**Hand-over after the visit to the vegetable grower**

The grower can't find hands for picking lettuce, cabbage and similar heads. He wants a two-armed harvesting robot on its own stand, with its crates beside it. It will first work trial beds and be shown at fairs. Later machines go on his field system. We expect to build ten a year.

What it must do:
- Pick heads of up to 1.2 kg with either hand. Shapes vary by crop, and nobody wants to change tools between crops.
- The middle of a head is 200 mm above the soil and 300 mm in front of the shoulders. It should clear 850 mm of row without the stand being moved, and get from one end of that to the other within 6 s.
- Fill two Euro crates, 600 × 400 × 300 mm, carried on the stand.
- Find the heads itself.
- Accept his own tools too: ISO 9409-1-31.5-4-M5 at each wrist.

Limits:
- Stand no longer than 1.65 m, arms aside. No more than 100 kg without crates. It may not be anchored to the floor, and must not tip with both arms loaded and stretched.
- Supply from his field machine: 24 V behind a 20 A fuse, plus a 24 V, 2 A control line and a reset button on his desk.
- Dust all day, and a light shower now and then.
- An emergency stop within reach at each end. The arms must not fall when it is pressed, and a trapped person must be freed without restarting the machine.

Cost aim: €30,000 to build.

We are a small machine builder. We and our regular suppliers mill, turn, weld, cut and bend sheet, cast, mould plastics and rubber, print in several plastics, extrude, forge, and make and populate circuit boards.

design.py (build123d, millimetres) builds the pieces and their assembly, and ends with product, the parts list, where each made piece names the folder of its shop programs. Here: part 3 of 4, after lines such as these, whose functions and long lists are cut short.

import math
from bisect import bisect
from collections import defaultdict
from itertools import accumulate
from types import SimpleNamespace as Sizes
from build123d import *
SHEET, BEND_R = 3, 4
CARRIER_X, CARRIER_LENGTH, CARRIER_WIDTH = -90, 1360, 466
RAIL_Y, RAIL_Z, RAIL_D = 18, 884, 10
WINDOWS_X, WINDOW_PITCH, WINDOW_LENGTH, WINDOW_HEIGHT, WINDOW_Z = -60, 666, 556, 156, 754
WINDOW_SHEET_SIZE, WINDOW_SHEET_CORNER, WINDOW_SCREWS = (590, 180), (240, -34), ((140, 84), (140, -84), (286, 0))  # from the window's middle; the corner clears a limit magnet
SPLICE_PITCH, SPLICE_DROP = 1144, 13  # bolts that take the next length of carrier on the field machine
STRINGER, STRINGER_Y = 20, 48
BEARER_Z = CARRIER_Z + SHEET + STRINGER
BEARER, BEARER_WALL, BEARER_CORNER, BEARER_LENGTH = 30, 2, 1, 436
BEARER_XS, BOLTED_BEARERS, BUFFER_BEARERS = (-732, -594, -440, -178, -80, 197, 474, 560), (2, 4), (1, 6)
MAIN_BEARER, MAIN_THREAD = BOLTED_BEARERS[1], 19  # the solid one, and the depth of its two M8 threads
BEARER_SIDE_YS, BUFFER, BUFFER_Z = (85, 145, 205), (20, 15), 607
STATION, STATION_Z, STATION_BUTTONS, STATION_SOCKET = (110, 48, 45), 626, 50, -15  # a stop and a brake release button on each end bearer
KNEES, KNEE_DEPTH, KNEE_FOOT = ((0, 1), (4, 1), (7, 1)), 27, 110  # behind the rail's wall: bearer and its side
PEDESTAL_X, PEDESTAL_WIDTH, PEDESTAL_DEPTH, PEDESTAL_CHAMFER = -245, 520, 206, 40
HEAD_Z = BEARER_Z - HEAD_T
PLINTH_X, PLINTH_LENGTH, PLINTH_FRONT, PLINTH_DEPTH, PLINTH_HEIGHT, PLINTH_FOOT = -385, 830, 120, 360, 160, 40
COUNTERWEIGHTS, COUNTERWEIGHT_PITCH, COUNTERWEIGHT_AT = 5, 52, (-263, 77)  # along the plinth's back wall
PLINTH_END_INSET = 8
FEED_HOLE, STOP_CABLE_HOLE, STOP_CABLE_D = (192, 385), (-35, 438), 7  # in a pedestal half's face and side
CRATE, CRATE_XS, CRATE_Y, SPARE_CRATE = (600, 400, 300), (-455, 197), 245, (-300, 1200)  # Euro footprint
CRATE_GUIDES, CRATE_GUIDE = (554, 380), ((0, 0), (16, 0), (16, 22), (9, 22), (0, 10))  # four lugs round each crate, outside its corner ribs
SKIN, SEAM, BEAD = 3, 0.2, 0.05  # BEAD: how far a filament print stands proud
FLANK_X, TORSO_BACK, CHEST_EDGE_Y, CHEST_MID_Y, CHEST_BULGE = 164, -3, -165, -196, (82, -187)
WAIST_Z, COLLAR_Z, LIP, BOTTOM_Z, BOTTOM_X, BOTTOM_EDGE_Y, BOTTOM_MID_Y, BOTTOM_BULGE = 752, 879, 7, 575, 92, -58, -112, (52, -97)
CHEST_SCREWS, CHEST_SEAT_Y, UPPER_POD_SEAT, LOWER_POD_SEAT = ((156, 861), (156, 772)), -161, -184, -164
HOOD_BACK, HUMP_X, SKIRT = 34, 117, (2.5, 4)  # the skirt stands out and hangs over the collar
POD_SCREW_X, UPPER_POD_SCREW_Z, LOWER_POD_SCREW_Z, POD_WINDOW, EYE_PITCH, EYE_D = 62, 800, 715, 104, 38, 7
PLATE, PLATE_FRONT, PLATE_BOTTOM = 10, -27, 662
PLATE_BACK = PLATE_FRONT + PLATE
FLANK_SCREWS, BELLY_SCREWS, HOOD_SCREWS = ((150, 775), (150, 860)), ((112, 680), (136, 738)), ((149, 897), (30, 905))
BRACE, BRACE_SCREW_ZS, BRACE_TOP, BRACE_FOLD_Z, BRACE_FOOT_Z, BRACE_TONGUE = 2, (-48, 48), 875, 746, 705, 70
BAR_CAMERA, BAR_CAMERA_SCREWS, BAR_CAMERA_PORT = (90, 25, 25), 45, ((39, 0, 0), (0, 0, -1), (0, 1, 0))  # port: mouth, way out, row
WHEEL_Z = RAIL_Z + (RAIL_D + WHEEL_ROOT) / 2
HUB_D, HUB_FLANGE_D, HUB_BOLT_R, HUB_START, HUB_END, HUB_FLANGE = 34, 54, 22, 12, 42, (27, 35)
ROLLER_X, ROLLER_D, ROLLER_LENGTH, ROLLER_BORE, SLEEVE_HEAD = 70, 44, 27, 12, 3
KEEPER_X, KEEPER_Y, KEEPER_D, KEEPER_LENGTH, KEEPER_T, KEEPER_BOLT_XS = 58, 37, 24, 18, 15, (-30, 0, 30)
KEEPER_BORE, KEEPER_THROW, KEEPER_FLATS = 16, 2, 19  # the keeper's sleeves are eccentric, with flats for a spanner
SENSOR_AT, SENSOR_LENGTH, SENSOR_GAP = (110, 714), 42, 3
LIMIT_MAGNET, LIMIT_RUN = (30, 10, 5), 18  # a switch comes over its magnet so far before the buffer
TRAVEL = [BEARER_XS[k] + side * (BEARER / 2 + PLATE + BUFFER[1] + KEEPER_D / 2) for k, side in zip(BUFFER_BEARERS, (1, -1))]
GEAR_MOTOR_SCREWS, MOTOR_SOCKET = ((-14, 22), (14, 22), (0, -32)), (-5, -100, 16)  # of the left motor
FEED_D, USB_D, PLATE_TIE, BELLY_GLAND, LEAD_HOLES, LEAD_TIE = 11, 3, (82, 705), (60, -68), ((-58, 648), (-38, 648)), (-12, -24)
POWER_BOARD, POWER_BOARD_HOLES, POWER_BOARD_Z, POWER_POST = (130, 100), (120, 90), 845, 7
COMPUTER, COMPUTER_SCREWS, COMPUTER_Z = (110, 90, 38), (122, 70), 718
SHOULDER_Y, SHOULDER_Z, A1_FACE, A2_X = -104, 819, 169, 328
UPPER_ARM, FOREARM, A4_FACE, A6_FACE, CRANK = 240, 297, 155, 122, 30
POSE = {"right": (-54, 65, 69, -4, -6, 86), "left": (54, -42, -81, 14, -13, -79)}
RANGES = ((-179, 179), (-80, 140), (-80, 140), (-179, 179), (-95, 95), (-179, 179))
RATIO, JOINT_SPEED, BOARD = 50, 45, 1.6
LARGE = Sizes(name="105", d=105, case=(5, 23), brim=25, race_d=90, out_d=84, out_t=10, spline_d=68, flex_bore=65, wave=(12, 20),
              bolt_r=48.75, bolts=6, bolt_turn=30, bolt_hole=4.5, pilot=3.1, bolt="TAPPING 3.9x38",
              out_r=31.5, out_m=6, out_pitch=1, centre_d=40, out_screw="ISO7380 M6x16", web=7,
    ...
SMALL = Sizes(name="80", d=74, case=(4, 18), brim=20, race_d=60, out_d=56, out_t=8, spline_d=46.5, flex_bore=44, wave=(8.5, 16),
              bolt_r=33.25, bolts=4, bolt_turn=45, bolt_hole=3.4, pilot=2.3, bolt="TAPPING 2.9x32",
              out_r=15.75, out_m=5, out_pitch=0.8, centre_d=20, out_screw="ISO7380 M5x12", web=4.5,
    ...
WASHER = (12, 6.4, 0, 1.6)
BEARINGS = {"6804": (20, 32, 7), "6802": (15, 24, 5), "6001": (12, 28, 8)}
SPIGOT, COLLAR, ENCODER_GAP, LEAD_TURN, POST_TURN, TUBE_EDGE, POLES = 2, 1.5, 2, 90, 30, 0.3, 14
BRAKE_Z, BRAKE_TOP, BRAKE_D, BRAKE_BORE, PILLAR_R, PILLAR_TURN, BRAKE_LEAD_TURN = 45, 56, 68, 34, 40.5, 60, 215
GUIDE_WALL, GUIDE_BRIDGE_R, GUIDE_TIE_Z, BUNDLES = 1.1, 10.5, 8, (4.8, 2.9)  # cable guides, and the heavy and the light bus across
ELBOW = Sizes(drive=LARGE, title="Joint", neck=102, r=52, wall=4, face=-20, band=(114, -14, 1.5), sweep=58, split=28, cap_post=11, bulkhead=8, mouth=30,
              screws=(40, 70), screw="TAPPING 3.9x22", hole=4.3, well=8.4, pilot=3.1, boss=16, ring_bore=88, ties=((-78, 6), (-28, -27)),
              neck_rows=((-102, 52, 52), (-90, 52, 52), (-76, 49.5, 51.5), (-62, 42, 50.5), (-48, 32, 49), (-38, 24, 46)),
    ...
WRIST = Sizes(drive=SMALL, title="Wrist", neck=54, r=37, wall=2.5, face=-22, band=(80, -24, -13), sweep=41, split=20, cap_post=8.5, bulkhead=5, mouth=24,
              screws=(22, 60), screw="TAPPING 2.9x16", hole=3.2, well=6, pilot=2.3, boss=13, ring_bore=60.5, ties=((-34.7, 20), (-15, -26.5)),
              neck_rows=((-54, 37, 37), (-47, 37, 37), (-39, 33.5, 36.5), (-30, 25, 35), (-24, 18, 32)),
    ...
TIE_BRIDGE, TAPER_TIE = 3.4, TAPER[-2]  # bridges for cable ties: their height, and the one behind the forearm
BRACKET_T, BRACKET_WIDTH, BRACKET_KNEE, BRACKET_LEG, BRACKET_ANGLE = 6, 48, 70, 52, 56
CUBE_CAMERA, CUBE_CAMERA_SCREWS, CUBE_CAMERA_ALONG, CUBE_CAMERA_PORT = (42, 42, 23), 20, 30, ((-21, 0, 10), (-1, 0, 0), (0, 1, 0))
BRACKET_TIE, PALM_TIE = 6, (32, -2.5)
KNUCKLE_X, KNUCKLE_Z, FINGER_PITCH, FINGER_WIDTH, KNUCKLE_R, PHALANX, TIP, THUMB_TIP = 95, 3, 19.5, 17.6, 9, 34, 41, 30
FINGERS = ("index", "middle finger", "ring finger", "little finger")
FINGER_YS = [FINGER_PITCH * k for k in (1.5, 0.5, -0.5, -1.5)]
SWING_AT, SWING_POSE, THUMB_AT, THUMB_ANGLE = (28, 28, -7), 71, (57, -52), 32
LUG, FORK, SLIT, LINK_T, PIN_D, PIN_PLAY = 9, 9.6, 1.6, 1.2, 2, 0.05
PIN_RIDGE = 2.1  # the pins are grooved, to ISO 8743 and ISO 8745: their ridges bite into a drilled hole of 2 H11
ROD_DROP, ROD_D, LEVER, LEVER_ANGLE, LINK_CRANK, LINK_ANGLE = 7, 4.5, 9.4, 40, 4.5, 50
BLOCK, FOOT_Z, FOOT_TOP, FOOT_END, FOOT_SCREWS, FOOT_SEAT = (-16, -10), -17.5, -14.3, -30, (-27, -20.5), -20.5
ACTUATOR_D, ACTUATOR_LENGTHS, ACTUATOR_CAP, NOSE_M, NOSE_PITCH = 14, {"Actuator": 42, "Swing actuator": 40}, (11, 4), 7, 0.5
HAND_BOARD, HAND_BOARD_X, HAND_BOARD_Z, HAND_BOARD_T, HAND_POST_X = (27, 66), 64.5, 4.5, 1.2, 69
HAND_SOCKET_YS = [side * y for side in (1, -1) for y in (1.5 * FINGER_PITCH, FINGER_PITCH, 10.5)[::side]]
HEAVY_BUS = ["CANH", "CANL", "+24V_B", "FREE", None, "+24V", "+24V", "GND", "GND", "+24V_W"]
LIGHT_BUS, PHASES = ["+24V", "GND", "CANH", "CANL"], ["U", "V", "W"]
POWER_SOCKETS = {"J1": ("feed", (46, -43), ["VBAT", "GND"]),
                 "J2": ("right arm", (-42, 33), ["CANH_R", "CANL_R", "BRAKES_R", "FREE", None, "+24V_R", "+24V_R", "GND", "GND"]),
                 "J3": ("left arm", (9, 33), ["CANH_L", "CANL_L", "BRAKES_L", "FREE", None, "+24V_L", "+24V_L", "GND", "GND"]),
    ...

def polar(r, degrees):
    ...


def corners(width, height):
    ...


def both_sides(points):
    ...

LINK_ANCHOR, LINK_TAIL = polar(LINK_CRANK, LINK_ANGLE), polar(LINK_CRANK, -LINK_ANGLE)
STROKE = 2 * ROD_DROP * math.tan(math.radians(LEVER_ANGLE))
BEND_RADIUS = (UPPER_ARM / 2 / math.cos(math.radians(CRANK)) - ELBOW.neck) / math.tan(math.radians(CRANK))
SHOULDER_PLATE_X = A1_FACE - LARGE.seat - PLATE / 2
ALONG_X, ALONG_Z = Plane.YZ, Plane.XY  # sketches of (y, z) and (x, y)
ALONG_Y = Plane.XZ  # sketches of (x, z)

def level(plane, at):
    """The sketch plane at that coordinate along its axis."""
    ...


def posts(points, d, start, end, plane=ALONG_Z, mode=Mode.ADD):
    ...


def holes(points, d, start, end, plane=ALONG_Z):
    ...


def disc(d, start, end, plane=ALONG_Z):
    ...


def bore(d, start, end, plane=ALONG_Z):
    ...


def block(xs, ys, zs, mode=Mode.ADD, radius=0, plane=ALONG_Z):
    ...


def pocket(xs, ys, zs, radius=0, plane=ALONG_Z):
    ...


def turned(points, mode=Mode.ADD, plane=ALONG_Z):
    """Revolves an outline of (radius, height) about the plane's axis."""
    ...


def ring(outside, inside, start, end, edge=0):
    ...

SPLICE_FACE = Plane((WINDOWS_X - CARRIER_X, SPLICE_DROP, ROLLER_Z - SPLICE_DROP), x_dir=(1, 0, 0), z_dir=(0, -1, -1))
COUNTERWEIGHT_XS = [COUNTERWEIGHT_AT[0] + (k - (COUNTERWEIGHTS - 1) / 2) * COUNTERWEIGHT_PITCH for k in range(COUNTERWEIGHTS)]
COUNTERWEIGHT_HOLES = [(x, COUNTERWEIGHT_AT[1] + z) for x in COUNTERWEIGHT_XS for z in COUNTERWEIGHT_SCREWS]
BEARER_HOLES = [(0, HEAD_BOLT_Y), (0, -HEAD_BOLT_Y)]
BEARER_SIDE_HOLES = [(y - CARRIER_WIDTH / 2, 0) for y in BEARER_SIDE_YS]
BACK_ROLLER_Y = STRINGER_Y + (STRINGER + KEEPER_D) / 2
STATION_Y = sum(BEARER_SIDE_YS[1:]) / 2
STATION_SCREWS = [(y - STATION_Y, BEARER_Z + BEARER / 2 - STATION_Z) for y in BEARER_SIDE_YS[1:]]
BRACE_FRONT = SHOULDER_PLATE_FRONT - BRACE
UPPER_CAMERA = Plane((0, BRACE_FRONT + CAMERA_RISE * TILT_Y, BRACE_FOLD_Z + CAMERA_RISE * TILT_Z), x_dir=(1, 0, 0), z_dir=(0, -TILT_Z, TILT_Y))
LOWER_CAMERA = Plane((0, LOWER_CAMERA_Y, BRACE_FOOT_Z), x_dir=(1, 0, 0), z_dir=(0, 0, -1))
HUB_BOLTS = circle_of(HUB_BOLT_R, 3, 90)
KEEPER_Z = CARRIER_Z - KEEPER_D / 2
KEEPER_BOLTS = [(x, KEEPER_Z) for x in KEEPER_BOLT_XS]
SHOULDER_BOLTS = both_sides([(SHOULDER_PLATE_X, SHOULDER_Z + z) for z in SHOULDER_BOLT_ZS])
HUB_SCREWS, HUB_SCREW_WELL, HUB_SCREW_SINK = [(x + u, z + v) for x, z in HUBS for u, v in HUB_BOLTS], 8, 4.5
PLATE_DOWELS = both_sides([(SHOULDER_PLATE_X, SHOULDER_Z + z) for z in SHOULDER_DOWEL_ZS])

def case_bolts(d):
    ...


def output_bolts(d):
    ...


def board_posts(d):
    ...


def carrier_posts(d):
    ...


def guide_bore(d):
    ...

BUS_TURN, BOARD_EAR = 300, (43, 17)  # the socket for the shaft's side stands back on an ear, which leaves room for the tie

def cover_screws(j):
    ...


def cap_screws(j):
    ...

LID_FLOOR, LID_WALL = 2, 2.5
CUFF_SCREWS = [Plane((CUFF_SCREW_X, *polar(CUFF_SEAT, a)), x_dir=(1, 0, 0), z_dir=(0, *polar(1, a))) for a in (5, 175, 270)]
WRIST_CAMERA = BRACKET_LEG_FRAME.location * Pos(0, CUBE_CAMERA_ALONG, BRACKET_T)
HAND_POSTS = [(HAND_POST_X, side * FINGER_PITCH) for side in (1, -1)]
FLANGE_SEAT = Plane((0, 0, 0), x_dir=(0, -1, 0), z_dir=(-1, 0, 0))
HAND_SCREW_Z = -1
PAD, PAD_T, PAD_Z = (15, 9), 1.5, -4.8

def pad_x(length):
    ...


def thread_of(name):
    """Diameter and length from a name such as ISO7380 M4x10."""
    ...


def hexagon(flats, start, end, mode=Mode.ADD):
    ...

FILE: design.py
def make_pin(d, length):
    with BuildPart() as pin:
        Cylinder(d / 2, length, align=(Align.CENTER, Align.CENTER, Align.MIN))
        chamfer(pin.edges().filter_by(GeomType.CIRCLE), d / 10)
    return pin.part


def make_grooved_pin(length):
    half = ((0, 0), (PIN_D / 2 - 0.2, 0), (PIN_D / 2, 0.2), (PIN_D / 2, length / 4), (PIN_RIDGE / 2, length / 4 + 1))
    with BuildPart() as pin:
        turned([*half, *((r, length - z) for r, z in half[::-1])])
    return pin.part

def make_half_grooved_pin(length):
    """Its three ridges run out at the middle, where the link turns."""
    with BuildPart() as pin:
        turned([(0, 0), (PIN_D / 2 - 0.2, 0), (PIN_RIDGE / 2, 0.25), (PIN_D / 2, length / 2), (PIN_D / 2, length - 0.2), (PIN_D / 2 - 0.2, length), (0, length)])
    return pin.part


def make_plain_ring(outside, inside, start, end):
    with BuildPart() as part:
        ring(outside, inside, start, end)
    return part.part


def make_bearing_ring(name, outer):
    inside, outside, width = BEARINGS[name]
    race = inside + 0.32 * (outside - inside)
    return make_plain_ring(outside, race + 0.1, 0, width) if outer else make_plain_ring(race, inside, 0, width)


def make_e_clip():
    with BuildPart() as clip:
        ring(18.5, 9, 0, 1.1)
        pocket((0, 10), (-3.8, 3.8), (0, 1.1))
    return clip.part


def make_gland(thread, flats, height, cable):
    r, cap = thread / 2, flats / 2 + 0.5
    with BuildPart() as gland:
        turned([(0, -8), (r, -8), (r, 0), (r - 0.4, 3.5), (r - 0.4, 5.5), (cap, 5.5), (cap, height - 5), (r - 0.4, height), (0, height)])
        hexagon(flats, 0, 3.5)
        bore(cable, -8, height)
    return gland.part


def make_inlet():
    with BuildPart() as socket:
        hexagon(27, 0, 5)
        disc(20, -12, 0)
        disc(23, 5, 30)
        bore(20, 12, 30)
    return socket.part


def make_stop_station():
    length, height, depth = STATION
    with BuildPart() as station:
        block((-length / 2, length / 2), (-height / 2, height / 2), (0, depth), radius=6)
        posts([(STATION_BUTTONS / 2, 0)], 29, depth, depth + 9)  # brake release button
        holes([(STATION_BUTTONS / 2, 0)], 23, depth + 8, depth + 9)
        holes(STATION_SCREWS, 4, 0, 10)
        holes([(0, STATION_SOCKET)], 10, 0, 8)
    return station.part


def make_stop_button():
    with BuildPart() as button:
        turned([(0, 0), (15, 0), (15, 8), (9, 8), (9, 16), (20, 16), (20, 23), (14, 28), (0, 29)])
    return button.part


def make_buffer():
    with BuildPart() as buffer:
        disc(BUFFER[0], 0, BUFFER[1])
        disc(6, -PLATE, 0)
    return buffer.part


def make_limit_switch():
    with BuildPart() as switch:
        disc(12, 0, SENSOR_LENGTH)
    return switch.part


def make_limit_magnet():
    length, height, thickness = LIMIT_MAGNET
    with BuildPart() as magnet:
        block((-length / 2, length / 2), (0, thickness), (-height / 2, height / 2))
    return magnet.part


# ================================================================ putting it together
spots, bodies = defaultdict(list), defaultdict(list)
joints, joins, loops, couples, drives, stops, tools, order, harnesses = ([] for _ in range(9))
FLIP, ABOUT_FACE = Rot(180, 0, 0), Rot(0, 0, 180)
OUTWARD, INWARD = ALONG_X.location, FLANGE_SEAT.location  # turn a tube's z down the arm, and a roll drive's z up it


def point(frame, x=0, y=0, z=0):
    return [round(v, 4) for v in (frame * Pos(x, y, z)).position]


def way(frame, x=0, y=0, z=0):
    return [round(v, 7) for v in ((frame * Pos(x, y, z)).position - frame.position).normalized()]


def place(piece, at, link):
    spots[piece].append(at)
    bodies[link].append(f"{piece}-{len(spots[piece])}")
    return bodies[link][-1]


def step(names, frame=None, travel=0, **toward):
    """A step of the order: these copies come in along an axis of the frame."""
    names = [names] if isinstance(names, str) else list(names)
    return {"put": names, "from": way(frame, **toward), "travel": travel} if frame else {"put": names}


def path(names, frame, *moves):
    """A step with several straight moves, from the copies' place outward."""
    return {**step(names), "path": [[round(v, 4) for v in (frame * Pos(*move)).position - frame.position] for move in moves]}


def screws(name, frame, points, z, link, up=1, travel=0):
    """Places screws whose heads bear at z and look along up, and gives their step. Those in tapped metal go in with medium thread locker."""
    turn = FLIP if up < 0 else Location()
    return step([place(name, frame * Pos(x, y, z) * turn, link) for x, y in points], frame, travel or thread_of(name)[1] + 1, z=up)


def standoffs(name, frame, points, z, link):
    return step([place(name, frame * Pos(x, y, z) * Rot(0, 0, math.degrees(math.atan2(y, x))), link) for x, y in points], frame, 30, z=1)


def group(name, steps):
    order.append({"group": name, "steps": steps})
    return "@" + name


def joint(name, on, moves, frame, limits=None, kind="hinge", **axis):
    joints.append({"name": name, "type": kind, "on": on, "moves": moves, "at": point(frame), "axis": way(frame, **axis), **({"range": list(limits)} if limits else {})})


def bearing_pair(size, frame, start, end, seat, still, turning):
    """Two ball bearings, pressed into a hub from both ends. Gives their steps and inner rings.
    The one on the side that the shaft comes from goes in first, by its outer ring. The shaft follows, while a tube through the empty seat backs that inner ring.
    The other goes on last, under a flat drift that bears on both its rings, with shaft and hub on a stepped anvil: no press force passes the balls."""
    steps = []
    for z, side in ((start, -1), (end - BEARINGS[size][2], 1)):
        rings = [place(f"Bearing {size} {half} ring", frame * Pos(0, 0, z), link) for half, link in (("outer", still), ("inner", turning))]
        joins.append([rings[0], seat, "press"])
        steps.append(step(rings, frame, 30, z=side))
    return steps, [s["put"][1] for s in steps]


def build_stand():
    world, middle = Location(), CARRIER_WIDTH / 2
    base, column = Pos(PLINTH_X, PLINTH_FRONT + PLINTH_DEPTH / 2), Pos(PEDESTAL_X, middle, PLINTH_HEIGHT)
    plinth = place("Plinth", base, "stand")
    end_x, under_pedestal = PLINTH_LENGTH / 2 - PLINTH_END_INSET, PEDESTAL_X - PLINTH_X - (PEDESTAL_WIDTH - SHEET) / 2
    ends = [place("Plinth end", base * Pos(x, 0), "stand") for x in (under_pedestal, -end_x, end_x)]
    halves = [place("Pedestal half", column * turn, "stand") for turn in (world, ABOUT_FACE)]
    head = place("Head plate", Pos(PEDESTAL_X, middle, HEAD_Z), "stand")
    sides = [Pos(CARRIER_X, 0), Pos(CARRIER_X, CARRIER_WIDTH) * ABOUT_FACE]
    walls = [place("Carrier wall", at, "stand") for at in sides]
    rail = place("Rail", Pos(CARRIER_X, RAIL_Y, RAIL_Z), "stand")
    stringers = [place("Stringer", at * Pos(0, STRINGER_Y, BEARER_Z - STRINGER / 2), "stand") for at in sides]
    seats_at = [Pos(x, middle, BEARER_Z + BEARER / 2) * Rot(0, 180 * (k in (0, BUFFER_BEARERS[1])), 0) for k, x in enumerate(BEARER_XS)]
    bearers = [place("Main bearer" if k == MAIN_BEARER else "Bearer", at, "stand") for k, at in enumerate(seats_at)]
    knees = {place("Wall knee", Pos(BEARER_XS[k] + side * (BEARER + PLATE) / 2, 0), "stand"): bearers[k] for k, side in KNEES}
    guides = {place("Crate guide", Pos(x + u, CRATE_Y + v, BEARER_Z + BEARER) * Rot(0, 0, 180 * (v < 0)), "stand"): bearers[BEARER_XS.index(x + u)]
              for x in CRATE_XS for u, v in corners(*CRATE_GUIDES)}
    # TIG fillet welds, filler 5356, in three stitches of 60 along each face of the pedestal. The rail is stitched on last, from below, in a jig that holds it parallel to the ledge within 0.5
    joins.extend([knee, other, "weld"] for knee, bearer in knees.items() for other in (walls[0], bearer))
    joins.extend([a, b, "weld"] for a, b in [*((p, plinth) for p in ends + halves), halves, *((head, h) for h in halves), (rail, walls[0]), *zip(stringers, walls),
                                             *((b, s) for b in bearers for s in stringers), *guides.items()])
    weights = [place("Counterweight", base * Pos(x, PLINTH_DEPTH / 2 - SHEET, COUNTERWEIGHT_AT[1]), "stand") for x in COUNTERWEIGHT_XS]
    order.append(step(group("pedestal", [step(plinth), step(ends[0], world, 320, x=-1), step(ends[1], world, 30, x=-1), step(ends[2], world, 30, x=1),
                                         *(step(p, world, 50, z=1) for p in (*halves, head)),
                                         step(weights, world, PLINTH_HEIGHT, z=-1),  # while the pedestal lies on its back
                                         screws("ISO7380 M8x20", base * ALONG_Y.location, COUNTERWEIGHT_HOLES, -PLINTH_DEPTH / 2, "stand", -1)])))
    face, edge = Pos(FEED_HOLE[0], -PEDESTAL_DEPTH / 2, FEED_HOLE[1]) * Rot(90, 0, 0), Pos(-PEDESTAL_WIDTH / 2, *STOP_CABLE_HOLE) * Rot(0, -90, 0)
    fittings = []
    for piece, at, nut in (("Feed gland", column * face, "Lock nut M20"), ("Supply inlet", column * ABOUT_FACE * face, "Lock nut M20"),
                           *(("Cable gland", column * turn * edge, "Lock nut M16") for turn in (world, ABOUT_FACE))):
        fittings.append(Sizes(copy=place(piece, at, "stand"), at=at))
        off_thread = (at * Pos(0, 0, -30)).position
        to_middle = (column * Pos(0, 0, FEED_HOLE[1])).position - off_thread
        order.extend([step(fittings[-1].copy, at, 45, z=1), path(place(nut, at * Pos(0, 0, -SHEET) * FLIP, "stand"), world, off_thread - at.position, to_middle, (0, 0, 120))])
    order.append(step(group("carrier", [step(walls[0]), *(step(p, world, 100, y=1) for p in (stringers[0], bearers, knees, stringers[1], walls[1])),
                                        step(guides, world, 30, z=1), step(rail, world, 30, y=1, z=1)]), world, 50, z=1))
    through, blind = ([(BEARER_XS[k], middle + y) for _, y in BEARER_HOLES] for k in BOLTED_BEARERS)
    order.extend([screws("ISO7380 M8x20", world, blind, HEAD_Z, "stand", -1), screws("ISO7380 M8x20", world, through, BEARER_Z + BEARER_WALL, "stand"),
                  step([place("Nut M8", Pos(x, y, HEAD_Z) * FLIP, "stand") for x, y in through], world, 20, z=-1)])
    magnets = [place("Limit magnet", Pos(x + side * (SENSOR_AT[0] + LIMIT_MAGNET[0] / 2 - LIMIT_RUN), SHEET, SENSOR_AT[1]), "stand") for x, side in zip(TRAVEL, (-1, 1))]
    joins.extend([magnet, walls[0], "glue"] for magnet in magnets)
    order.append(step(magnets, world, 20, y=1))

    stations = []
    for k, turn in ((0, ABOUT_FACE), (-1, world)):
        at = Pos(BEARER_XS[k], STATION_Y, STATION_Z) * turn * Pos(BEARER / 2, 0) * OUTWARD
        stations.append(Sizes(copy=place("Stop station", at, "stand"), at=at))
        order.extend([step([stations[-1].copy, place("Stop button", at * Pos(-STATION_BUTTONS / 2, 0, STATION[2]), "stand")], at, 40, z=1), side_screws(seats_at[k], BEARER_SIDE_HOLES[1:])])
    return Sizes(wall=walls[0], rail=rail, stringer=stringers[0], bearers=bearers, seats_at=seats_at, sides=sides, fittings=fittings, stations=stations)


def side_screws(bearer_at, points):
    return screws("ISO7380 M4x10", bearer_at * OUTWARD, points, BEARER / 2 - BEARER_WALL, "stand", -1, 40)


def build_wheel(side, x, rail):
    at, link = Pos(x, RAIL_Y, WHEEL_Z) * ALONG_Y.location, f"{side} wheel"
    hub = place("Wheel hub", at, "torso")
    (wheel_side, clip_side), inner = bearing_pair("6001", at, HUB_START, HUB_END, hub, "torso", link)
    wheel, tyre, axle, key = (place(piece, at, link) for piece in ("Wheel", "Tyre", "Wheel axle", "Key"))
    clip = place("E-clip", at * Pos(0, 0, HUB_END + 0.02), link)
    joins.extend([*([r, axle, "press"] for r in inner), [clip, axle, "snap"], [tyre, wheel, "glue"]])
    joint(link, "torso", link, at, z=1)
    couples.append({"follows": link, "drive": "carriage", "between": [tyre, rail], "friction": True})
    keyed = group(f"{side} axle", [step(axle), step(key, at, 10, x=1), step(wheel, at, 80, z=1), step(tyre, at, 30, z=-1)])
    unit = group(link, [step(hub), wheel_side, step(keyed, at, 60, z=-1), clip_side, step(clip, at, 30, x=-1)])
    return [step(unit, at, 40, z=-1), screws("ISO4762 M4x12", at, HUB_BOLTS, RAIL_Y - PLATE_FRONT - HUB_SCREW_SINK, "torso")]


def build_roller(link, at, pieces, length, track, throw=0):
    """A roller on its sleeve and screw; it rolls on the track."""
    roller = place(pieces[0], at, link)
    joint(link, "torso", link, at * Pos(0, 0, length / 2), z=1)
    couples.append({"follows": link, "drive": "carriage", "between": [roller, track], "friction": True})
    return [step(roller, at, 20, z=1), step(place(pieces[1], at, "torso"), at, 35, z=1), screws(pieces[2], at, [(throw, 0)], length + SLEEVE_HEAD, "torso")]


def fit_keeper_rollers(stand):
    """With the torso on the rail, they go on from behind the wall, where nothing covers them. Each sleeve is turned, 2 either way,
    until its roller touches at the tightest place of the travel, and is held by its flats while its screw is tightened."""
    pieces = ("Keeper roller", "Keeper sleeve", "ISO7380 M6x35")
    order.extend(build_roller("back roller", Pos(0, BACK_ROLLER_Y, KEEPER_Z + KEEPER_T / 2), pieces, KEEPER_LENGTH, stand.stringer, KEEPER_THROW))
    for side, sign in (("right", -1), ("left", 1)):
        at = Pos(sign * KEEPER_X, KEEPER_Y, KEEPER_Z) * Rot(-90, 0, 90 + 90 * sign)
        order.extend(build_roller(f"{side} lower roller", at, pieces, KEEPER_LENGTH, stand.wall, KEEPER_THROW))


def fit_buffers(stand):
    for k, side, end_of_travel in zip(BUFFER_BEARERS, (1, -1), TRAVEL):
        at = Pos(BEARER_XS[k] + side * (BEARER + PLATE) / 2, 0)
        lug, buffer = place("Buffer lug", at, "stand"), place("Buffer", at * Pos(side * PLATE / 2, BACK_ROLLER_Y, BUFFER_Z) * Rot(0, 90 * side, 0), "stand")
        order.extend([step(lug, at, 70, z=-1), side_screws(stand.seats_at[k], BEARER_SIDE_HOLES[:2]), step(buffer, at, 15, x=side)])
        stops.append({"joint": "carriage", "at": end_of_travel, "between": ["Keeper roller-1", buffer]})


def build_torso(stand):
    world = Location()
    front = level(ALONG_Y, PLATE_FRONT).location  # the carriage plate's front face; z looks forward
    plate = place("Carriage plate", world, "torso")
    dowels = [place("Dowel 4x16", front * Pos(x, z, -9), "torso") for x, z in PLATE_DOWELS]
    joins.extend([pin, plate, "press"] for pin in dowels)
    steps = [step(plate), step(dowels, front, 20, z=1),
             step([place("Shoulder plate", Pos(side * SHOULDER_PLATE_X, SHOULDER_Y, SHOULDER_Z) * OUTWARD, "torso") for side in (-1, 1)], front, 20, z=1),
             screws("ISO4762 M6x25", front, SHOULDER_BOLTS, -PLATE, "torso", -1)]
    for side, sign in (("right", -1), ("left", 1)):
        steps += build_wheel(side, sign * HUMP_X, stand.rail)
        steps += build_roller(f"{side} roller", Pos(sign * ROLLER_X, -ROLLER_D / 2, PLATE_BOTTOM) * FLIP, ("Guide roller", "Roller sleeve", "ISO4762 M6x45"), ROLLER_LENGTH, stand.wall)
    steps += [step(place("Keeper", Pos(0, 0, KEEPER_Z), "torso"), front, 30, z=-1), screws("Washer M6", front, KEEPER_BOLTS, 0, "torso", travel=10),
              screws("ISO4762 M6x25", front, KEEPER_BOLTS, WASHER[-1], "torso")]
    t = Sizes(plate=plate, motors=[], board_at=front * Pos(0, POWER_BOARD_Z, POWER_POST), computer_at=front * Pos(0, COMPUTER_Z))
    for side, sign in (("left", 1), ("right", -1)):  # both wheels drive: an arm stretched sideways unloads the far one
        at = front * Pos(sign * HUMP_X, WHEEL_Z)
        t.motors.append(Sizes(side=side, sign=sign, at=at, copies=[place(f"Carriage motor {side}", at, "torso"), place("Carriage motor output", at, f"{side} wheel")]))
        steps += [step(t.motors[-1].copies, front, 30, z=1), screws("ISO4762 M4x30", at, GEAR_MOTOR_SCREWS, 24, "torso")]
        # Each switch feels only the magnet behind the wall's end web on its side. Both motors read both switches, and the count starts anew there.
        eye = Pos(sign * SENSOR_AT[0], -SENSOR_GAP, SENSOR_AT[1]) * ALONG_Y.location
        t.motors[-1].switch = Sizes(copy=place("Limit switch", eye, "torso"), at=eye)
        steps += [step(t.motors[-1].switch.copy, eye, 40, z=1), step(place("Lock nut M12", eye * Pos(0, 0, -PLATE_FRONT - SENSOR_GAP), "torso"), eye, 30, z=1),
                  step(place("Lock nut M12", eye * Pos(0, 0, -PLATE_BACK - SENSOR_GAP) * FLIP, "torso"), eye, 30, z=-1)]
    t.board, t.computer, t.brace = place("Power board", t.board_at, "torso"), place("Computer", t.computer_at, "torso"), place("Camera brace", world, "torso")
    t.cameras = [place("Chest camera", seat.location, "torso") for seat in (UPPER_CAMERA, LOWER_CAMERA)]
    eyes = [step(t.brace)]
    for copy, seat in zip(t.cameras[::-1], (LOWER_CAMERA.location, UPPER_CAMERA.location)):
        eyes += [step(copy, seat, 20, z=1), screws("ISO7380 M3x6", seat, both_sides([(BAR_CAMERA_SCREWS / 2, 0)]), -BRACE, "torso", -1)]
    steps += [standoffs(LARGE.post, t.board_at, corners(*POWER_BOARD_HOLES), -POWER_POST, "torso"), step(t.board, front, 150, z=1),
              screws(LARGE.post_screw, t.board_at, corners(*POWER_BOARD_HOLES), BOARD, "torso"),
              step(t.computer, front, 150, z=1), screws("ISO7380 M4x10", t.computer_at, corners(*COMPUTER_SCREWS), 2, "torso"),
              step(group("chest cameras", eyes), front, 30, z=1),
              screws("ISO7380 M4x10", front, both_sides([(SHOULDER_PLATE_X, SHOULDER_Z + z) for z in BRACE_SCREW_ZS]), PLATE_FRONT - BRACE_FRONT, "torso")]
    t.ready, t.bellies = steps[-1]["put"][-1], []
    for side, sign in (("right", -1), ("left", 1)):
        flank, belly = place(f"Flank {side}", world, "torso"), place(f"Belly {side}", world, "torso")
        t.bellies.append(belly)
        inserts = [place("Insert M4", front * Pos(sign * x, z, PLATE_FRONT - CHEST_SEAT_Y), "torso") for x, z in CHEST_SCREWS]
        joins.extend([insert, flank, "press"] for insert in inserts)  # knurled, and melted in with a hot tip
        steps += [step(flank, world, 40, x=sign), step(inserts, front, 10, z=1)]
    t.flank, t.gland_at = flank, Pos(*BELLY_GLAND, BOTTOM_Z + SKIN)
    t.gland, nut = place("Feed gland", t.gland_at, "torso"), place("Lock nut M20", t.gland_at * Pos(0, 0, -SKIN) * FLIP, "torso")
    belly = group("belly", [step(place("Lower pod", world, "torso")), step(t.bellies, world, 60, y=1),
                            screws(WRIST.screw, front, both_sides([(POD_SCREW_X, LOWER_POD_SCREW_Z)]), PLATE_FRONT - LOWER_POD_SEAT, "torso", -1, 200),
                            step(t.gland, world, 200, z=1), step(nut, world, 15, z=-1)])
    steps += [step(belly, world, 220, y=-1), screws(ELBOW.screw, front, both_sides(FLANK_SCREWS + BELLY_SCREWS), -PLATE, "torso", -1)]
    order.append(step(group("torso", steps), world, 800, x=1))
    fit_keeper_rollers(stand)
    joint("carriage", "stand", "torso", Pos(0, RAIL_Y, WHEEL_Z), TRAVEL, "slide", x=1)
    drives.append({"joint": "carriage", "by": t.motors[0].copies, "rated": 75, "peak": 150, "speed": 200,  # the right motor gives half of this force
                   "brake": False})  # the rail is level; without power a hand pushes the carriage aside
    for wall in stand.sides:
        face, points = wall * SPLICE_FACE.location, both_sides([(SPLICE_PITCH / 2, 0)])
        order.extend([screws("ISO7380 M8x16", face, points, 0, "stand"), step([place("Nut M8", face * Pos(x, y, -SHEET) * FLIP, "stand") for x, y in points], face, 15, z=-1)])
    fit_buffers(stand)
    return t


def close_torso():
    world, front = Location(), ALONG_Y.location
    chests, hoods = ([place(f"{shell} {side}", world, "torso") for side in ("right", "left")] for shell in ("Chest", "Hood"))
    joins.extend([*halves, "glue"] for halves in (chests, hoods))  # rain-tight along the whole seam
    chest = group("chest", [step(chests[0]), step(chests[1], world, 20, x=1), step(place("Upper pod", world, "torso"), front, 40, z=1),
                            screws(WRIST.screw, front, both_sides([(POD_SCREW_X, UPPER_POD_SCREW_Z)]), -UPPER_POD_SEAT, "torso", -1)])
    order.extend([step(chest, front, 70, z=1), screws("ISO7380 M4x10", front, both_sides(CHEST_SCREWS), 1 - CHEST_EDGE_Y, "torso")])
    order.append(step(group("hood", [step(hoods[0]), step(hoods[1], world, 20, x=1)]), world, 130, z=1))
    order.append(screws(ELBOW.screw, front, both_sides(HOOD_SCREWS), -PLATE_BACK, "torso", -1))


def build_drive(name, d, at, out_at, link, out_link, sense, motor_first=True):
    """Gear, motor, brake, encoders and board of one joint. The motor is on link; sense is the way its rotor turns with the joint."""
    rotor, part = f"{name} rotor", lambda piece, on, frame=at: place(f"{piece} {d.name}", frame, on)
    carrier, stator = part("Motor carrier", link), part("Stator", link)
    (gear_side, collar_side), inner = bearing_pair(d.bearing, at, d.brim - SPIGOT, d.hub_top, carrier, link, rotor)
    shaft, bell, cam = part("Rotor shaft", rotor), part("Rotor", rotor), part("Wave generator", rotor)
    case, hat, race, output = part("Gear case", link), part("Flexspline", link), part("Slewing ring", link), part("Gear output", out_link, out_at)
    tube, hub, fast, slow = part("Cable tube", out_link), part("Encoder hub", rotor), part("Motor encoder ring", rotor), part("Output encoder ring", out_link)
    joins.extend([*([r, shaft, "press"] for r in inner), [stator, carrier, "glue"], [bell, shaft, "glue"], [cam, shaft, "glue"],
                  [hub, shaft, "glue"], [fast, hub, "glue"], [tube, output, "glue"], [slow, tube, "glue"]])
    steps = [step(carrier), collar_side, step(shaft, at, 60, z=1), gear_side, *(step(p, at, 60, z=1) for p in (stator, bell)),
             step([case, hat, race, output, cam], at, 30, z=-1), step(tube, at, 70, z=-1)]
    brake = None
    if d is LARGE:
        brake = place("Brake", at, link)
        steps += [standoffs("Standoff M3x16", at, carrier_posts(d), d.seat, link), step([brake, place("Brake disc", at, rotor)], at, 30, z=1),
                  screws("ISO7380 M3x6", at, carrier_posts(d), BRAKE_Z + 2, link)]
    guide_at = at * Pos(0, 0, d.board_z + BOARD) * Rot(0, 0, BUS_TURN * (d is LARGE))
    board, guide = part("Drive board", link, at * Pos(0, 0, d.board_z)), part("Cable guide", link, guide_at)
    joins.append([guide, board, "glue"])
    steps += [standoffs(d.post, at, board_posts(d), d.board_z - thread_of(d.post)[1], link), *(step(p, at, 25, z=1) for p in (hub, fast, slow, board, guide)),
              screws(d.post_screw, at, board_posts(d), d.board_z + BOARD, link)]
    joint(rotor, link, rotor, at, z=1)
    couples.append({"follows": rotor, "drive": name, "ratio": sense * RATIO, "between": [cam, output if motor_first else hat], "unit": True})
    drives.append({"joint": name, "by": [stator, bell], "rated": d.rated, "peak": d.peak, "speed": JOINT_SPEED, "brake": d is LARGE})
    return Sizes(name=name, size=d, at=at, link=link, unit=group(f"{name} drive", steps), case=case, output=output, stator=stator, brake=brake, board=board,
                 guide=guide, guide_at=guide_at, last=steps[-1]["put"][-1], bend=None)


def fit_drive(drive, bolt=None):
    d = drive.size
    return [step(drive.unit, drive.at, 110, z=-1), screws(bolt or d.bolt, drive.at, case_bolts(d), d.case[0], drive.link, -1)]


def fit_band(piece, at, link, seat, **toward):
    hoop = place(piece, at, link)
    joins.append([hoop, seat, "glue"])
    return step(hoop, at, 70, **toward)


def output_screws(d, at, link):
    washers = [screws("Washer M6", at, output_bolts(d), -d.web, link, -1, 40)] if d is LARGE else []
    return [*washers, screws(d.out_screw, at, output_bolts(d), -d.web - WASHER[-1] * len(washers), link, -1, 40)]


def neck_screws(j, at, link, past=4):
    pairs = [(side, screws(j.screw, at * OUTWARD, both_sides([(j.screws[0] / 2, side * j.screws[1] / 2)]), j.bulkhead - j.neck, link)["put"]) for side in (1, -1)]
    return [path(pair, at, (j.neck - j.bulkhead + past, 0, 0), (0, 0, side * 30)) for side, pair in pairs]


def build_bend(name, j, before, after, inner, outer, tube, motor_first):
    """A bend joint and the tube after it. before, after: the joint's frame on the inner and the outer link, x down the arm."""
    ends = [(before, inner), (after * ABOUT_FACE, outer)]
    (at, link), (yoke_at, yoke_link) = ends if motor_first else ends[::-1]
    housing, yoke = place(f"{j.title} housing", at, link), place(f"{j.title} yoke", yoke_at, yoke_link)
    face = Pos(0, 0, j.face)
    drive = build_drive(name, j.drive, at * face, yoke_at * face, link, yoke_link, 1 if motor_first else -1, motor_first)
    motor_side = [step(housing, at, 20, x=1), *neck_screws(j, at, link), *fit_drive(drive), fit_band(f"{j.title} band", at, link, drive.case, z=-1)]
    yoke_side = [step(yoke, yoke_at, 20, x=1), *neck_screws(j, yoke_at, yoke_link, j.sweep + 6)]
    order.extend(motor_side if motor_first else yoke_side)
    order.append(path(group(outer, [step(tube), *(yoke_side if motor_first else motor_side)]), after, (0, 0, -12 if motor_first else 12), (130, 0, 0)))
    order.extend(output_screws(j.drive, yoke_at * face, yoke_link))
    lids = [step(place(f"{j.title} cover", at, link), at, 50, z=1), screws(j.lid_screw, at, cover_screws(j), j.cover_seat + LID_FLOOR, link, travel=40),
            step(place(f"{j.title} yoke cap", yoke_at, yoke_link), at, 50, z=-1),
            screws(j.lid_screw, yoke_at, cap_screws(j), -j.cap[0][0] - j.cap_post - LID_FLOOR, yoke_link, -1, 40)]
    drive.bend = Sizes(size=j, housing=housing, at=at, yoke=yoke, yoke_at=yoke_at, lids=lids, empty=motor_side[2]["put"][-1], joined=order[-1]["put"][-1])
    return drive


def build_arm(side):
    """On the right arm each bend's motor sits before its joint; on the left arm the same modules stand the other way round."""
    right, q = side == "right", POSE[side]
    sign, names = 1 if right else -1, [f"{side} A{k}" for k in range(1, 7)]
    links = ["torso", *(f"{side} {link}" for link in ("shoulder", "upper arm", "elbow", "forearm", "wrist", "hand"))]
    root = Pos(0, SHOULDER_Y, SHOULDER_Z) * Rot(0, 180 * right, 0)
    shoulder = root * Rot(q[0] + 180 * right, 0, 0)
    a2 = shoulder * Pos(A2_X, 0)
    upper = a2 * Rot(0, 0, q[1])
    a3 = upper * Pos(UPPER_ARM, 0)
    elbow = a3 * Rot(0, 0, q[2])
    forearm = elbow * Pos(A4_FACE, 0) * Rot(q[3], 0, 0)
    a5 = forearm * Pos(FOREARM - A4_FACE, 0)
    wrist = a5 * Rot(0, 0, q[4])
    flange = wrist * Pos(A6_FACE, 0) * Rot(q[5], 0, 0)
    for k, (frame, axis) in enumerate(((shoulder * Pos(A1_FACE, 0), "x"), (a2, "z"), (a3, "z"), (forearm, "x"), (a5, "z"), (flange, "x"))):
        joint(names[k], links[k], links[k + 1], frame, sorted(sign * limit - q[k] for limit in RANGES[k]), **{axis: 1})

    out_at = shoulder * Pos(A1_FACE, 0)
    first = build_drive(names[0], LARGE, root * Pos(A1_FACE, 0) * INWARD, out_at * INWARD, links[0], links[1], -1)
    order.extend(fit_drive(first, "ISO7380 M4x35"))
    tube = place("Shoulder tube", out_at * OUTWARD, links[1])
    order.append(step(group(links[1], [step(tube), fit_band("Shoulder band", out_at * OUTWARD, links[1], tube, z=-1)]), shoulder, 20, x=1))
    order.extend(output_screws(LARGE, out_at * INWARD, links[1]))
    bend_centre = upper * Pos(UPPER_ARM / 2, sign * (polar(BEND_RADIUS, CRANK)[0] - polar(ELBOW.neck, CRANK)[1])) * Rot(0, 0, -90 * sign)
    bent = place("Bent tube", bend_centre, links[2])
    second = build_bend(names[1], ELBOW, a2, upper * Rot(0, 0, -sign * CRANK), *links[1:3], bent, right)
    tube_at = elbow * Pos(ELBOW.neck, 0) * OUTWARD
    tube = place("Forearm tube", tube_at, links[3])
    third = build_bend(names[2], ELBOW, a3 * Rot(0, 0, sign * CRANK), elbow, *links[2:4], tube, right)
    fourth = build_drive(names[3], SMALL, elbow * Pos(A4_FACE, 0) * INWARD, forearm * INWARD, *links[3:5], -1)
    taper = place("Forearm taper", forearm * OUTWARD, links[4])
    order.extend([*fit_drive(fourth), fit_band("Forearm band", tube_at, links[3], tube, z=1), step(taper, forearm, 20, x=1), *output_screws(SMALL, forearm * INWARD, links[4])])
    fifth = build_bend(names[4], WRIST, a5, wrist, *links[4:6], place("Wrist tube", wrist * Pos(WRIST.neck, 0) * OUTWARD, links[5]), right)
    sixth = build_drive(names[5], SMALL, wrist * Pos(A6_FACE, 0) * INWARD, flange * INWARD, *links[5:7], -1)
    order.extend([*fit_drive(sixth), fit_band("Flange band", sixth.at, links[5], sixth.case, z=-1)])
    return Sizes(side=side, bent=bent, bent_at=bend_centre * Pos(BEND_RADIUS, 0) * Rot(0, 0, 90 * sign), forearm=forearm, taper=taper, drives=[first, second, third, fourth, fifth, sixth], hand=build_hand(side, flange, links[6]))


def pin(length, frame, x, z, link, seat):
    """A pin across a finger, pressed into its seat."""
    name = place(f"Dowel 2x{length}", frame * Pos(x, length / 2, z) * Rot(90, 0, 0), link)
    joins.append([name, seat, "press"])
    return step(name, frame, 20, y=1)


def build_knuckle(name, at, host, angle=0, kind="Actuator"):
    """A finger base with its actuator, whose cross pin swings the next link through a slotted lever."""
    rod_link, rod_x = f"{name} rod", ROD_DROP * math.tan(math.radians(LEVER_ANGLE - angle))
    base = place("Finger base", at, host)
    case, rod = (place(piece, at * Pos(x, 0, -ROD_DROP) * Rot(0, 90, 0), link) for piece, x, link in ((kind, BLOCK[0], host), (f"{kind} rod", rod_x, rod_link)))
    joint(name, host, rod_link, at * Pos(rod_x, 0, -ROD_DROP), [round(side * STROKE / 2 - rod_x, 2) for side in (-1, 1)], "slide", x=1)
    joint(f"{name} knuckle", host, name, at, y=1)
    loops.append({"type": "slot", "between": [name, rod_link], "at": point(at, rod_x, 0, -ROD_DROP), "axis": way(at, y=1), "along": way(at, rod_x, 0, -ROD_DROP)})
    drives.append({"joint": name, "by": [case, rod], "rated": 100, "peak": 150, "speed": 15, "brake": True})  # speed without load; it has no brake: the lead screw locks itself
    return Sizes(name=name, at=at, base=base, case=case, tail=BLOCK[0] - ACTUATOR_LENGTHS[kind], first=[step(base), step([case, rod], at, 50, x=-1)],
                 last=[pin(16, at, 0, 0, host, base), pin(16, at, rod_x, -ROD_DROP, rod_link, rod)])

def build_finger(name, at, host, tip_piece, length):
    finger, tip_link, middle = build_knuckle(name, at, host), f"{name} tip", at * Pos(PHALANX, 0)
    anchor = at * Pos(LINK_ANCHOR[0], 0, LINK_ANCHOR[1])
    slant = math.degrees(math.atan2(2 * LINK_ANCHOR[1], PHALANX))
    link = place("Finger link", anchor * Rot(0, slant, 0) * Pos(0, LINK_T / 2) * Rot(90, 0, 0), f"{name} link")
    tip, pad = place(tip_piece, middle, tip_link), place("Finger pad", middle * Pos(pad_x(length), 0, PAD_Z - PAD_T), tip_link)
    joins.append([pad, tip, "glue"])
    joint(f"{name} middle", name, tip_link, middle, y=1)
    joint(f"{name} link", host, f"{name} link", anchor, y=1)
    loops.append({"between": [f"{name} link", tip_link], "at": point(middle, LINK_TAIL[0], 0, LINK_TAIL[1]), "axis": way(at, y=1)})
    finger.unit = group(name, [*finger.first, step(link, at, 20, x=1), pin(8, at, *LINK_ANCHOR, host, finger.base), step(tip, at, 20, x=1), step(pad, at, 10, z=-1),
                               pin(8, middle, *LINK_TAIL, tip_link, tip), step(place("Phalanx", at, name), at, 30, z=1), pin(16, middle, 0, 0, tip_link, tip), *finger.last])
    return finger


def build_hand(side, at, link):
    sign = 1 if side == "right" else -1
    feet = lambda frame, host: screws(SMALL.post_screw, frame, [(x, 0) for x in FOOT_SCREWS], FOOT_SEAT, host, -1)
    camera_at = at * WRIST_CAMERA * Rot(0, 0, 90 - 90 * sign)
    h = Sizes(at=at, sign=sign, bracket=place("Wrist bracket", at, link), camera_at=camera_at, camera=place("Wrist camera", camera_at, link), palm=place(f"Palm {side}", at, link))
    order.extend([step(h.bracket, at, 20, x=1), *output_screws(SMALL, at * INWARD, link), step(h.camera, at * WRIST_CAMERA, 20, z=1),
                  screws("ISO7380 M3x8", at * WRIST_CAMERA, both_sides([(CUBE_CAMERA_SCREWS / 2, 0)]), 2 - BRACKET_T, link, -1)])
    swing_at = at * Pos(SWING_AT[0], sign * SWING_AT[1], SWING_AT[2]) * Rot(0, 0, 90 * sign)
    swing, sleeve_at = build_knuckle(f"{side} thumb swing", swing_at, link, SWING_POSE, "Swing actuator"), swing_at * Rot(0, SWING_POSE, 0)
    thumb_at = sleeve_at * Pos(THUMB_AT[0], sign * THUMB_AT[1]) * Rot(0, 0, sign * (THUMB_ANGLE - 90)) * Rot(-90 * sign, 0, 0)
    thumb = build_finger(f"{side} thumb", thumb_at, swing.name, "Thumb tip", THUMB_TIP)
    h.sleeve = place(f"Thumb sleeve {side}", sleeve_at, swing.name)
    whole = group(swing.name, [*swing.first, step(h.sleeve, sleeve_at, 30, x=1), *swing.last, step(thumb.unit, thumb_at, 50, x=1), feet(thumb_at, swing.name)])
    fingers = [build_finger(f"{side} {name}", at * Pos(KNUCKLE_X, sign * y, KNUCKLE_Z), link, "Fingertip", TIP) for name, y in zip(FINGERS, FINGER_YS)]
    steps = [step(h.palm), step(whole, swing_at, 70, x=1), feet(swing_at, link)]  # the thumb is swung flat for these two screws
    for finger in fingers:
        steps += [step(finger.unit, at, 40, z=1), feet(finger.at, link)]
    h.board, h.digits, h.sleeve_at = place("Hand board", at * Pos(HAND_BOARD_X, 0, HAND_BOARD_Z), link), [*fingers, thumb, swing], sleeve_at
    order.append(step(group(link, [*steps, step(h.board, at, 30, z=1)]), at, 15, x=1))
    order.extend(screws("TAPPING 2.2x9.5", at * seat.location, [(0, 0)], 0, link) for seat in CUFF_SCREWS)
    h.fitted = order[-1]["put"][0]
    order.extend([path(place(f"Hand back {side}", at, link), at, (0, 0, 14), (170, 0, 0)), screws("TAPPING 2.2x13", at, HAND_POSTS, HAND_SCREW_Z, link, -1, 60)])
    tools.append({"on": h.palm, "at": point(at, 70, 0, -40), "payload_kg": 1.2})  # the arm's 2 kg, less 0.8 kg allowed for hand, camera and lead; held level, it takes A4 and A5 past their rated torque, to half their peak
    return h


def fit_window_sheets():
    """They go on after the arms, since a shoulder drive comes in through a window: from above, down behind the hood and over the crate guides."""
    world, way_out = Location(), ((0, 30, 0), (0, 0, 15), (0, 20, 0), (0, 0, 330))
    for side in (-1, 1):
        at = Pos(WINDOWS_X + side * WINDOW_PITCH / 2, 0, WINDOW_Z)
        sheet = place("Window sheet", at * Pos(0, 1.5 * SHEET) * Rot(0, 0, 90 - 90 * side), "stand")
        fixings = screws("ISO7045 M2.5x6", at * ALONG_Y.location, both_sides(WINDOW_SCREWS), -2 * SHEET, "stand", -1)["put"]
        order.extend([path(sheet, world, *way_out), path(fixings, world, *way_out)])


def load_crates(stand):
    for x in CRATE_XS:
        crate = place("Crate", Pos(x, CRATE_Y, BEARER_Z + BEARER), "stand")
        joins.extend([crate, bearer, "rests"] for bearer, at in zip(stand.bearers, BEARER_XS) if abs(at - x) < CRATE[0] / 2)
        order.append(step(crate, Location(), 400, z=1))
    order.append(step(place("Crate", Pos(*SPARE_CRATE), "stand"), Location(), 50, z=1))


def copies(piece, shape):
    return [at * shape for at in spots[piece]]


# ================================================================ wiring
# Rails
#   VBAT     24 V, 18 A with every drive at its rating, from the field machine's battery and its 20 A fuse: inlet pins 1 and 2, feed cable, power board J1.
#   VAUX     24 V, 1.3 A on inlet pins 3 to 5, fused 2 A in the field machine: through both stop buttons in two channels (STOP_A, STOP_B),
#            and through either brake release button (RELEASE), to power board J9.
#   RESET    inlet pin 6, from the button on the field machine's desk, outside the arms' reach. It acts when it is let go, and only if both stop relays had opened.
#   HOLD_A, HOLD_B   a channel behind its holding relay: its stop relay's coil and, as +24V_B, one arm's three brakes, 0.6 A.
#   FREE     RELEASE, while both channels are off, 1.1 A. As long as the button is held it lifts the brakes of A1 to A3 and shorts their windings:
#            the drives stay dead, and the arms sink slowly and can be pushed aside.
#   DRIVES   VBAT behind both stop relays in series and a soft start, with a brake chopper. A stop button drops relays and brakes at once;
#            only a reset brings them back. The computer reads the rail as RUNNING.
#   +24V_R, +24V_L   DRIVES through 10 A fuses, 7.3 A (12.2 A at peak) to each arm on doubled 6 A pins.
#   +24V_W   2.5 A through the slow 3 A fuse on A3's board, to A4, A5, A6 and the hand on 3 A pins.
#   +24V_C   DRIVES through 3 A, to both limit switches (J7, J8) and both wheel motors, whose built-in drivers each read both switches.
#   +24V_PC  VBAT through 2 A, to the computer, whose USB ports give 5 V, 0.6 A to each of the four cameras.
#   +8V      2 A from each hand board's converter, to its six actuators. +3V3 is made on each drive board and hand board.
# Each joint's motor (J3), and on A1 to A3 its brake (J4), hang on that joint's drive board, which reads both encoder rings with the chips on its underside.
# Without power, a relay on the boards of A4 to A6 shorts the winding, so that a loaded wrist sinks slowly.
# The bus, 24 V and CAN, goes from board to board through the hollow shafts and ends on the hand board; it has 120 ohms there and on the power board.
# It is of loose fine-stranded wires, of which only CANH and CANL are twisted together, tied on both sides of every joint. Along the axes
# the AWG20 wires twist by 1490 degrees a metre at most (A2, A3) and bear 1960; the AWG24 wires by 2070 (A6), and bear 2450.
FREE_LENGTHS = {  # from plug to hold to plug; a name without its side holds for both arms
    "Feed": (245, 235, 40, 920, 133, 20, 80, 96), "left stop": (290, 205, 285, 70), "right stop": (290, 95, 120),
    "right camera": (150, 660, 490, 470, 125), "left camera": (165, 365, 310, 630, 560, 470, 125),
    "Computer supply": (175,), "left wheel motor": (175, 76), "right wheel motor": (155, 76), "limit switch": (140,), "Upper camera": (155,), "Lower camera": (165,),
    **{f"A{k} motor": (45 if k < 4 else 56,) for k in range(1, 7)}, **{f"A{k} brake": (25,) for k in range(1, 4)},
    **{f"{finger} lead": (19,) for finger in FINGERS}, "thumb lead": (45,), "thumb swing lead": (37,),
    "right bus 1": (110,), "right bus 2": (10.5, 168, 64), "right bus 3": (10.5, 115, 178, 64), "right bus 4": (10.5, 115, 185), "right bus 5": (32, 177, 31), "right bus 6": (32, 80, 135),
    "left bus 1": (130,), "left bus 2": (10.5, 225, 115, 10.5), "left bus 3": (64, 178, 115, 10.5), "left bus 4": (165,), "left bus 5": (32, 200, 80, 32), "left bus 6": (31, 140),
    "bus 7": (32, 101, 20),
}
COLOURS = {"GND": "black", "CANH": "yellow", "CANL": "green", "U": "brown", "V": "blue", "W": "grey", "BRAKE": "white", "DATA": "white", "LIMIT": "white", "RUNNING": "white", "+24V_B": "orange", "FREE": "violet"}
BUS_SIZES = (("AWG20", 7.3), ("AWG20", 5.7), ("AWG20", 4.1), ("AWG24", 2.5), ("AWG24", 1.9), ("AWG24", 1.3), ("AWG24", 0.7))  # wire and amps, from the torso outward
THIN_WIRES = {"CANH": ("AWG26", 0.05), "CANL": ("AWG26", 0.05), "+24V_B": ("AWG26", 0.5), "FREE": ("AWG26", 0.03), "RUNNING": ("AWG22", 0.01)}


def colour(net):
    return next((shade for start, shade in COLOURS.items() if net.startswith(start)), "red")


def socket(board, ref, **more):
    return {"board": board, "ref": ref, **more}


def end(copy, by, frame, at, out, row=None, **more):
    return {"on": copy, "by": by, "at": point(frame, *at), "out": way(frame, *out), **({"row": way(frame, *row)} if row else {}), **more}


def tie(copy, frame, at, along):
    return {"tie": copy, "at": point(frame, *at), "along": way(frame, *along)}


def led(frame, *points):
    return [point(frame, *p) for p in points]


def harness(name, after, route, cover=None, **conductors):
    """A harness without branches. route: an end, then points and holds, then the other end."""
    lengths, holds, via, points = iter(FREE_LENGTHS.get(name) or FREE_LENGTHS.get(name.split(" ", 1)[-1], ())), {}, ["a"], []
    for item in route[1:]:
        if isinstance(item, list):
            points.append(item)
            continue
        key = "b" if item is route[-1] else f"hold {len(holds) + 1}"
        holds.update({key: item} if key != "b" else {})
        via, points = [*via, next(lengths, 0), *points, key], []
    harnesses.append({"name": name, "after": after, "ends": {"a": route[0], "b": route[-1]}, "holds": holds, "runs": [{"via": via, **({"cover": cover} if cover else {})}], **conductors})


def pin_to_pin(nets, size, amps, kind="PTFE"):
    sizes = {net: THIN_WIRES.get(net) or (size, 0.05 if net[:3] in ("CAN", "DAT", "LIM") else amps / nets.count(net)) for net in nets if net}
    return [[net, f"a.{k}", f"b.{k}", f"{sizes[net][0]} {kind} {colour(net)}", sizes[net][1]] for k, net in enumerate(nets, 1) if net]


def wire_drive(drive):
    d, top = drive.size, drive.size.board_z + BOARD
    bow = [(0, d.lead_r + 2, top - 10)] if d is LARGE else [(0, d.lead_r + 1, top), (4, 19, top + 15)]
    winding = end(drive.stator, "lead", drive.at, (0, d.lead_r, d.seat + 2), (0, 0, 1), (1, 0, 0), pitch=1.5)
    harness(f"{drive.name} motor", drive.last, [winding, *led(drive.at, *bow), socket(drive.board, "J3")], wires=pin_to_pin(PHASES, *(("AWG22", 1.6) if d is LARGE else ("AWG24", 0.6))))
    if drive.brake:
        side = drive.at * Rot(0, 0, BRAKE_LEAD_TURN)
        coil = end(drive.brake, "lead", side, (BRAKE_D / 2, 0, BRAKE_TOP - 3), (1, 0, 0), (0, 1, 0), pitch=1.5)
        harness(f"{drive.name} brake", drive.last, [coil, point(side, 42.5, 0, top - 4), socket(drive.board, "J4")], wires=pin_to_pin(["+24V_B", "BRAKE"], "AWG24", 0.17))


def on_bench(drive):
    """The boards of A4 and A6 lie deep in their tubes: they are plugged and tied on the bench, and the wires' other ends are threaded without their housings."""
    return {"after": drive.last} if drive.size is SMALL and not drive.bend else {}


def bus_socket(drive, ref):
    return socket(drive.board, ref, keyed="by reach", **(on_bench(drive) or {"fitted_in_place": True}))


def bridge(copy, frame, j, k, bundle):
    (x, z), up = j.ties[k], (1, -1)[k]
    return tie(copy, frame, (x, 0, z + up * (TIE_BRIDGE + bundle / 2)), (-1, 0, 0))


def shaft_leg(drive, bundle):
    """From a drive's board over its cable guide and through its hollow shaft; on a bend joint, on under the yoke and out of its neck."""
    d, at, b = drive.size, drive.guide_at, drive.bend
    if d is LARGE:
        over = [tie(drive.guide, at, (GUIDE_BRIDGE_R, 0, TIE_BRIDGE + bundle / 2), (-1, 0, 0))]
    else:
        over = [point(at, 7, 0, 20), {**tie(drive.guide, at, ((bundle - guide_bore(d)) / 2, 0, GUIDE_TIE_Z), (0, 0, -1)), **on_bench(drive)}]
    leg = [bus_socket(drive, "J2"), *over, point(at, 0, 0, -8), point(drive.at)]
    if b:
        j = b.size
        leg += [point(b.yoke_at, -4, 0, j.dish[0][0] - 2), bridge(b.yoke, b.yoke_at, j, 1, bundle), *led(b.yoke_at, (-j.sweep - j.wall - 1, 0, j.dish[0][0] - 2 - bundle / 2), (-j.neck, 0, -j.mouth * 0.7))]
    return leg


def neck_leg(drive, bundle):
    """From a drive's other bus socket; on a bend joint, on out of the housing's neck."""
    leg, b = [bus_socket(drive, "J1")], drive.bend
    if b and b.size is ELBOW:
        leg += led(b.at, (-52, 0, 40), (-63, 0, 19))
        if drive.name != "left A3":  # its neck ends at the next board
            leg.append({**bridge(b.housing, b.at, ELBOW, 0, bundle), "after": b.empty})  # tied before the drive goes in
    elif b:
        leg += [point(b.at, -21, 0, 40), bridge(b.housing, b.at, WRIST, 0, bundle), point(b.at, -WRIST.neck, 0, 17)]
    elif drive.size is SMALL:  # a turn of spare length, so that the drive can be drawn out of its tube and unplugged
        leg += led(drive.at, *[(*polar(15, turn), drive.size.board_z + rise) for turn, rise in ((150, 21), (70, 25), (-10, 27), (-90, 28))])
    return leg


def wire_arm(arm, torso):
    h, ref = arm.hand, "J2" if arm.side == "right" else "J3"
    outs = [[socket(torso.board, ref, keyed="labelled"), point(torso.board_at, -70 * h.sign, 0, 45)]]
    ins = []
    for k, drive in enumerate(arm.drives):
        wire_drive(drive)
        inward, outward = (neck_leg, shaft_leg)[::h.sign if drive.bend else 1]
        ins.append(inward(drive, BUNDLES[k > 2])[::-1])
        outs.append(outward(drive, BUNDLES[k > 1]))
    ins.append([tie(h.palm, h.at, (PALM_TIE[0], 0, PALM_TIE[1] + TIE_BRIDGE + BUNDLES[1] / 2), (1, 0, 0)), socket(h.board, "J1", fitted_in_place=True)])
    a1, a2, a3, a4, a5, a6 = arm.drives
    for k, after in enumerate((a1.unit, a2.bend.joined, a3.bend.joined, a4.unit, a5.bend.joined, a6.unit, h.fitted)):
        wires = pin_to_pin(HEAVY_BUS[:-1] if k < 3 else LIGHT_BUS, *BUS_SIZES[k], "flex")
        if k in (0, 3):  # from the power board, and from the last large board
            nets, pins = (POWER_SOCKETS[ref][2], (1, 2, 3, 4, 6, 7, 8, 9)) if k == 0 else (HEAVY_BUS, (10, 9, 1, 2))
            for wire, number in zip(wires, pins):
                wire[:2] = ">".join(dict.fromkeys((nets[number - 1], wire[0]))), f"a.{number}"
        harness(f"{arm.side} bus {k + 1}", after, outs[k] + ins[k], wires=wires)
    for digit, k in zip(h.digits, (0, 2, 3, 5, 1, 4)):
        y, n, up = h.sign * HAND_SOCKET_YS[k], k if h.sign > 0 else 5 - k, -1 if k == 1 else 1
        bow = {1: [(41, 26 * h.sign, -14), (40, y, -3)], 4: [(29, -25 * h.sign, 3), (38, y, 7)]}.get(k, [(41, y, 8)])
        lead = end(digit.case, "lead", digit.at, (digit.tail + ACTUATOR_CAP[1] / 2, 0, up * ACTUATOR_CAP[0] / 2 - ROD_DROP), (0, 0, up), (0, 1, 0), pitch=1)
        harness(f"{digit.name} lead", h.board, [lead, *led(h.at, *bow), socket(h.board, f"J{n + 2}", keyed="by reach")], wires=pin_to_pin(["+8V", "GND", f"DATA{n + 1}"], "AWG28", 0.3))
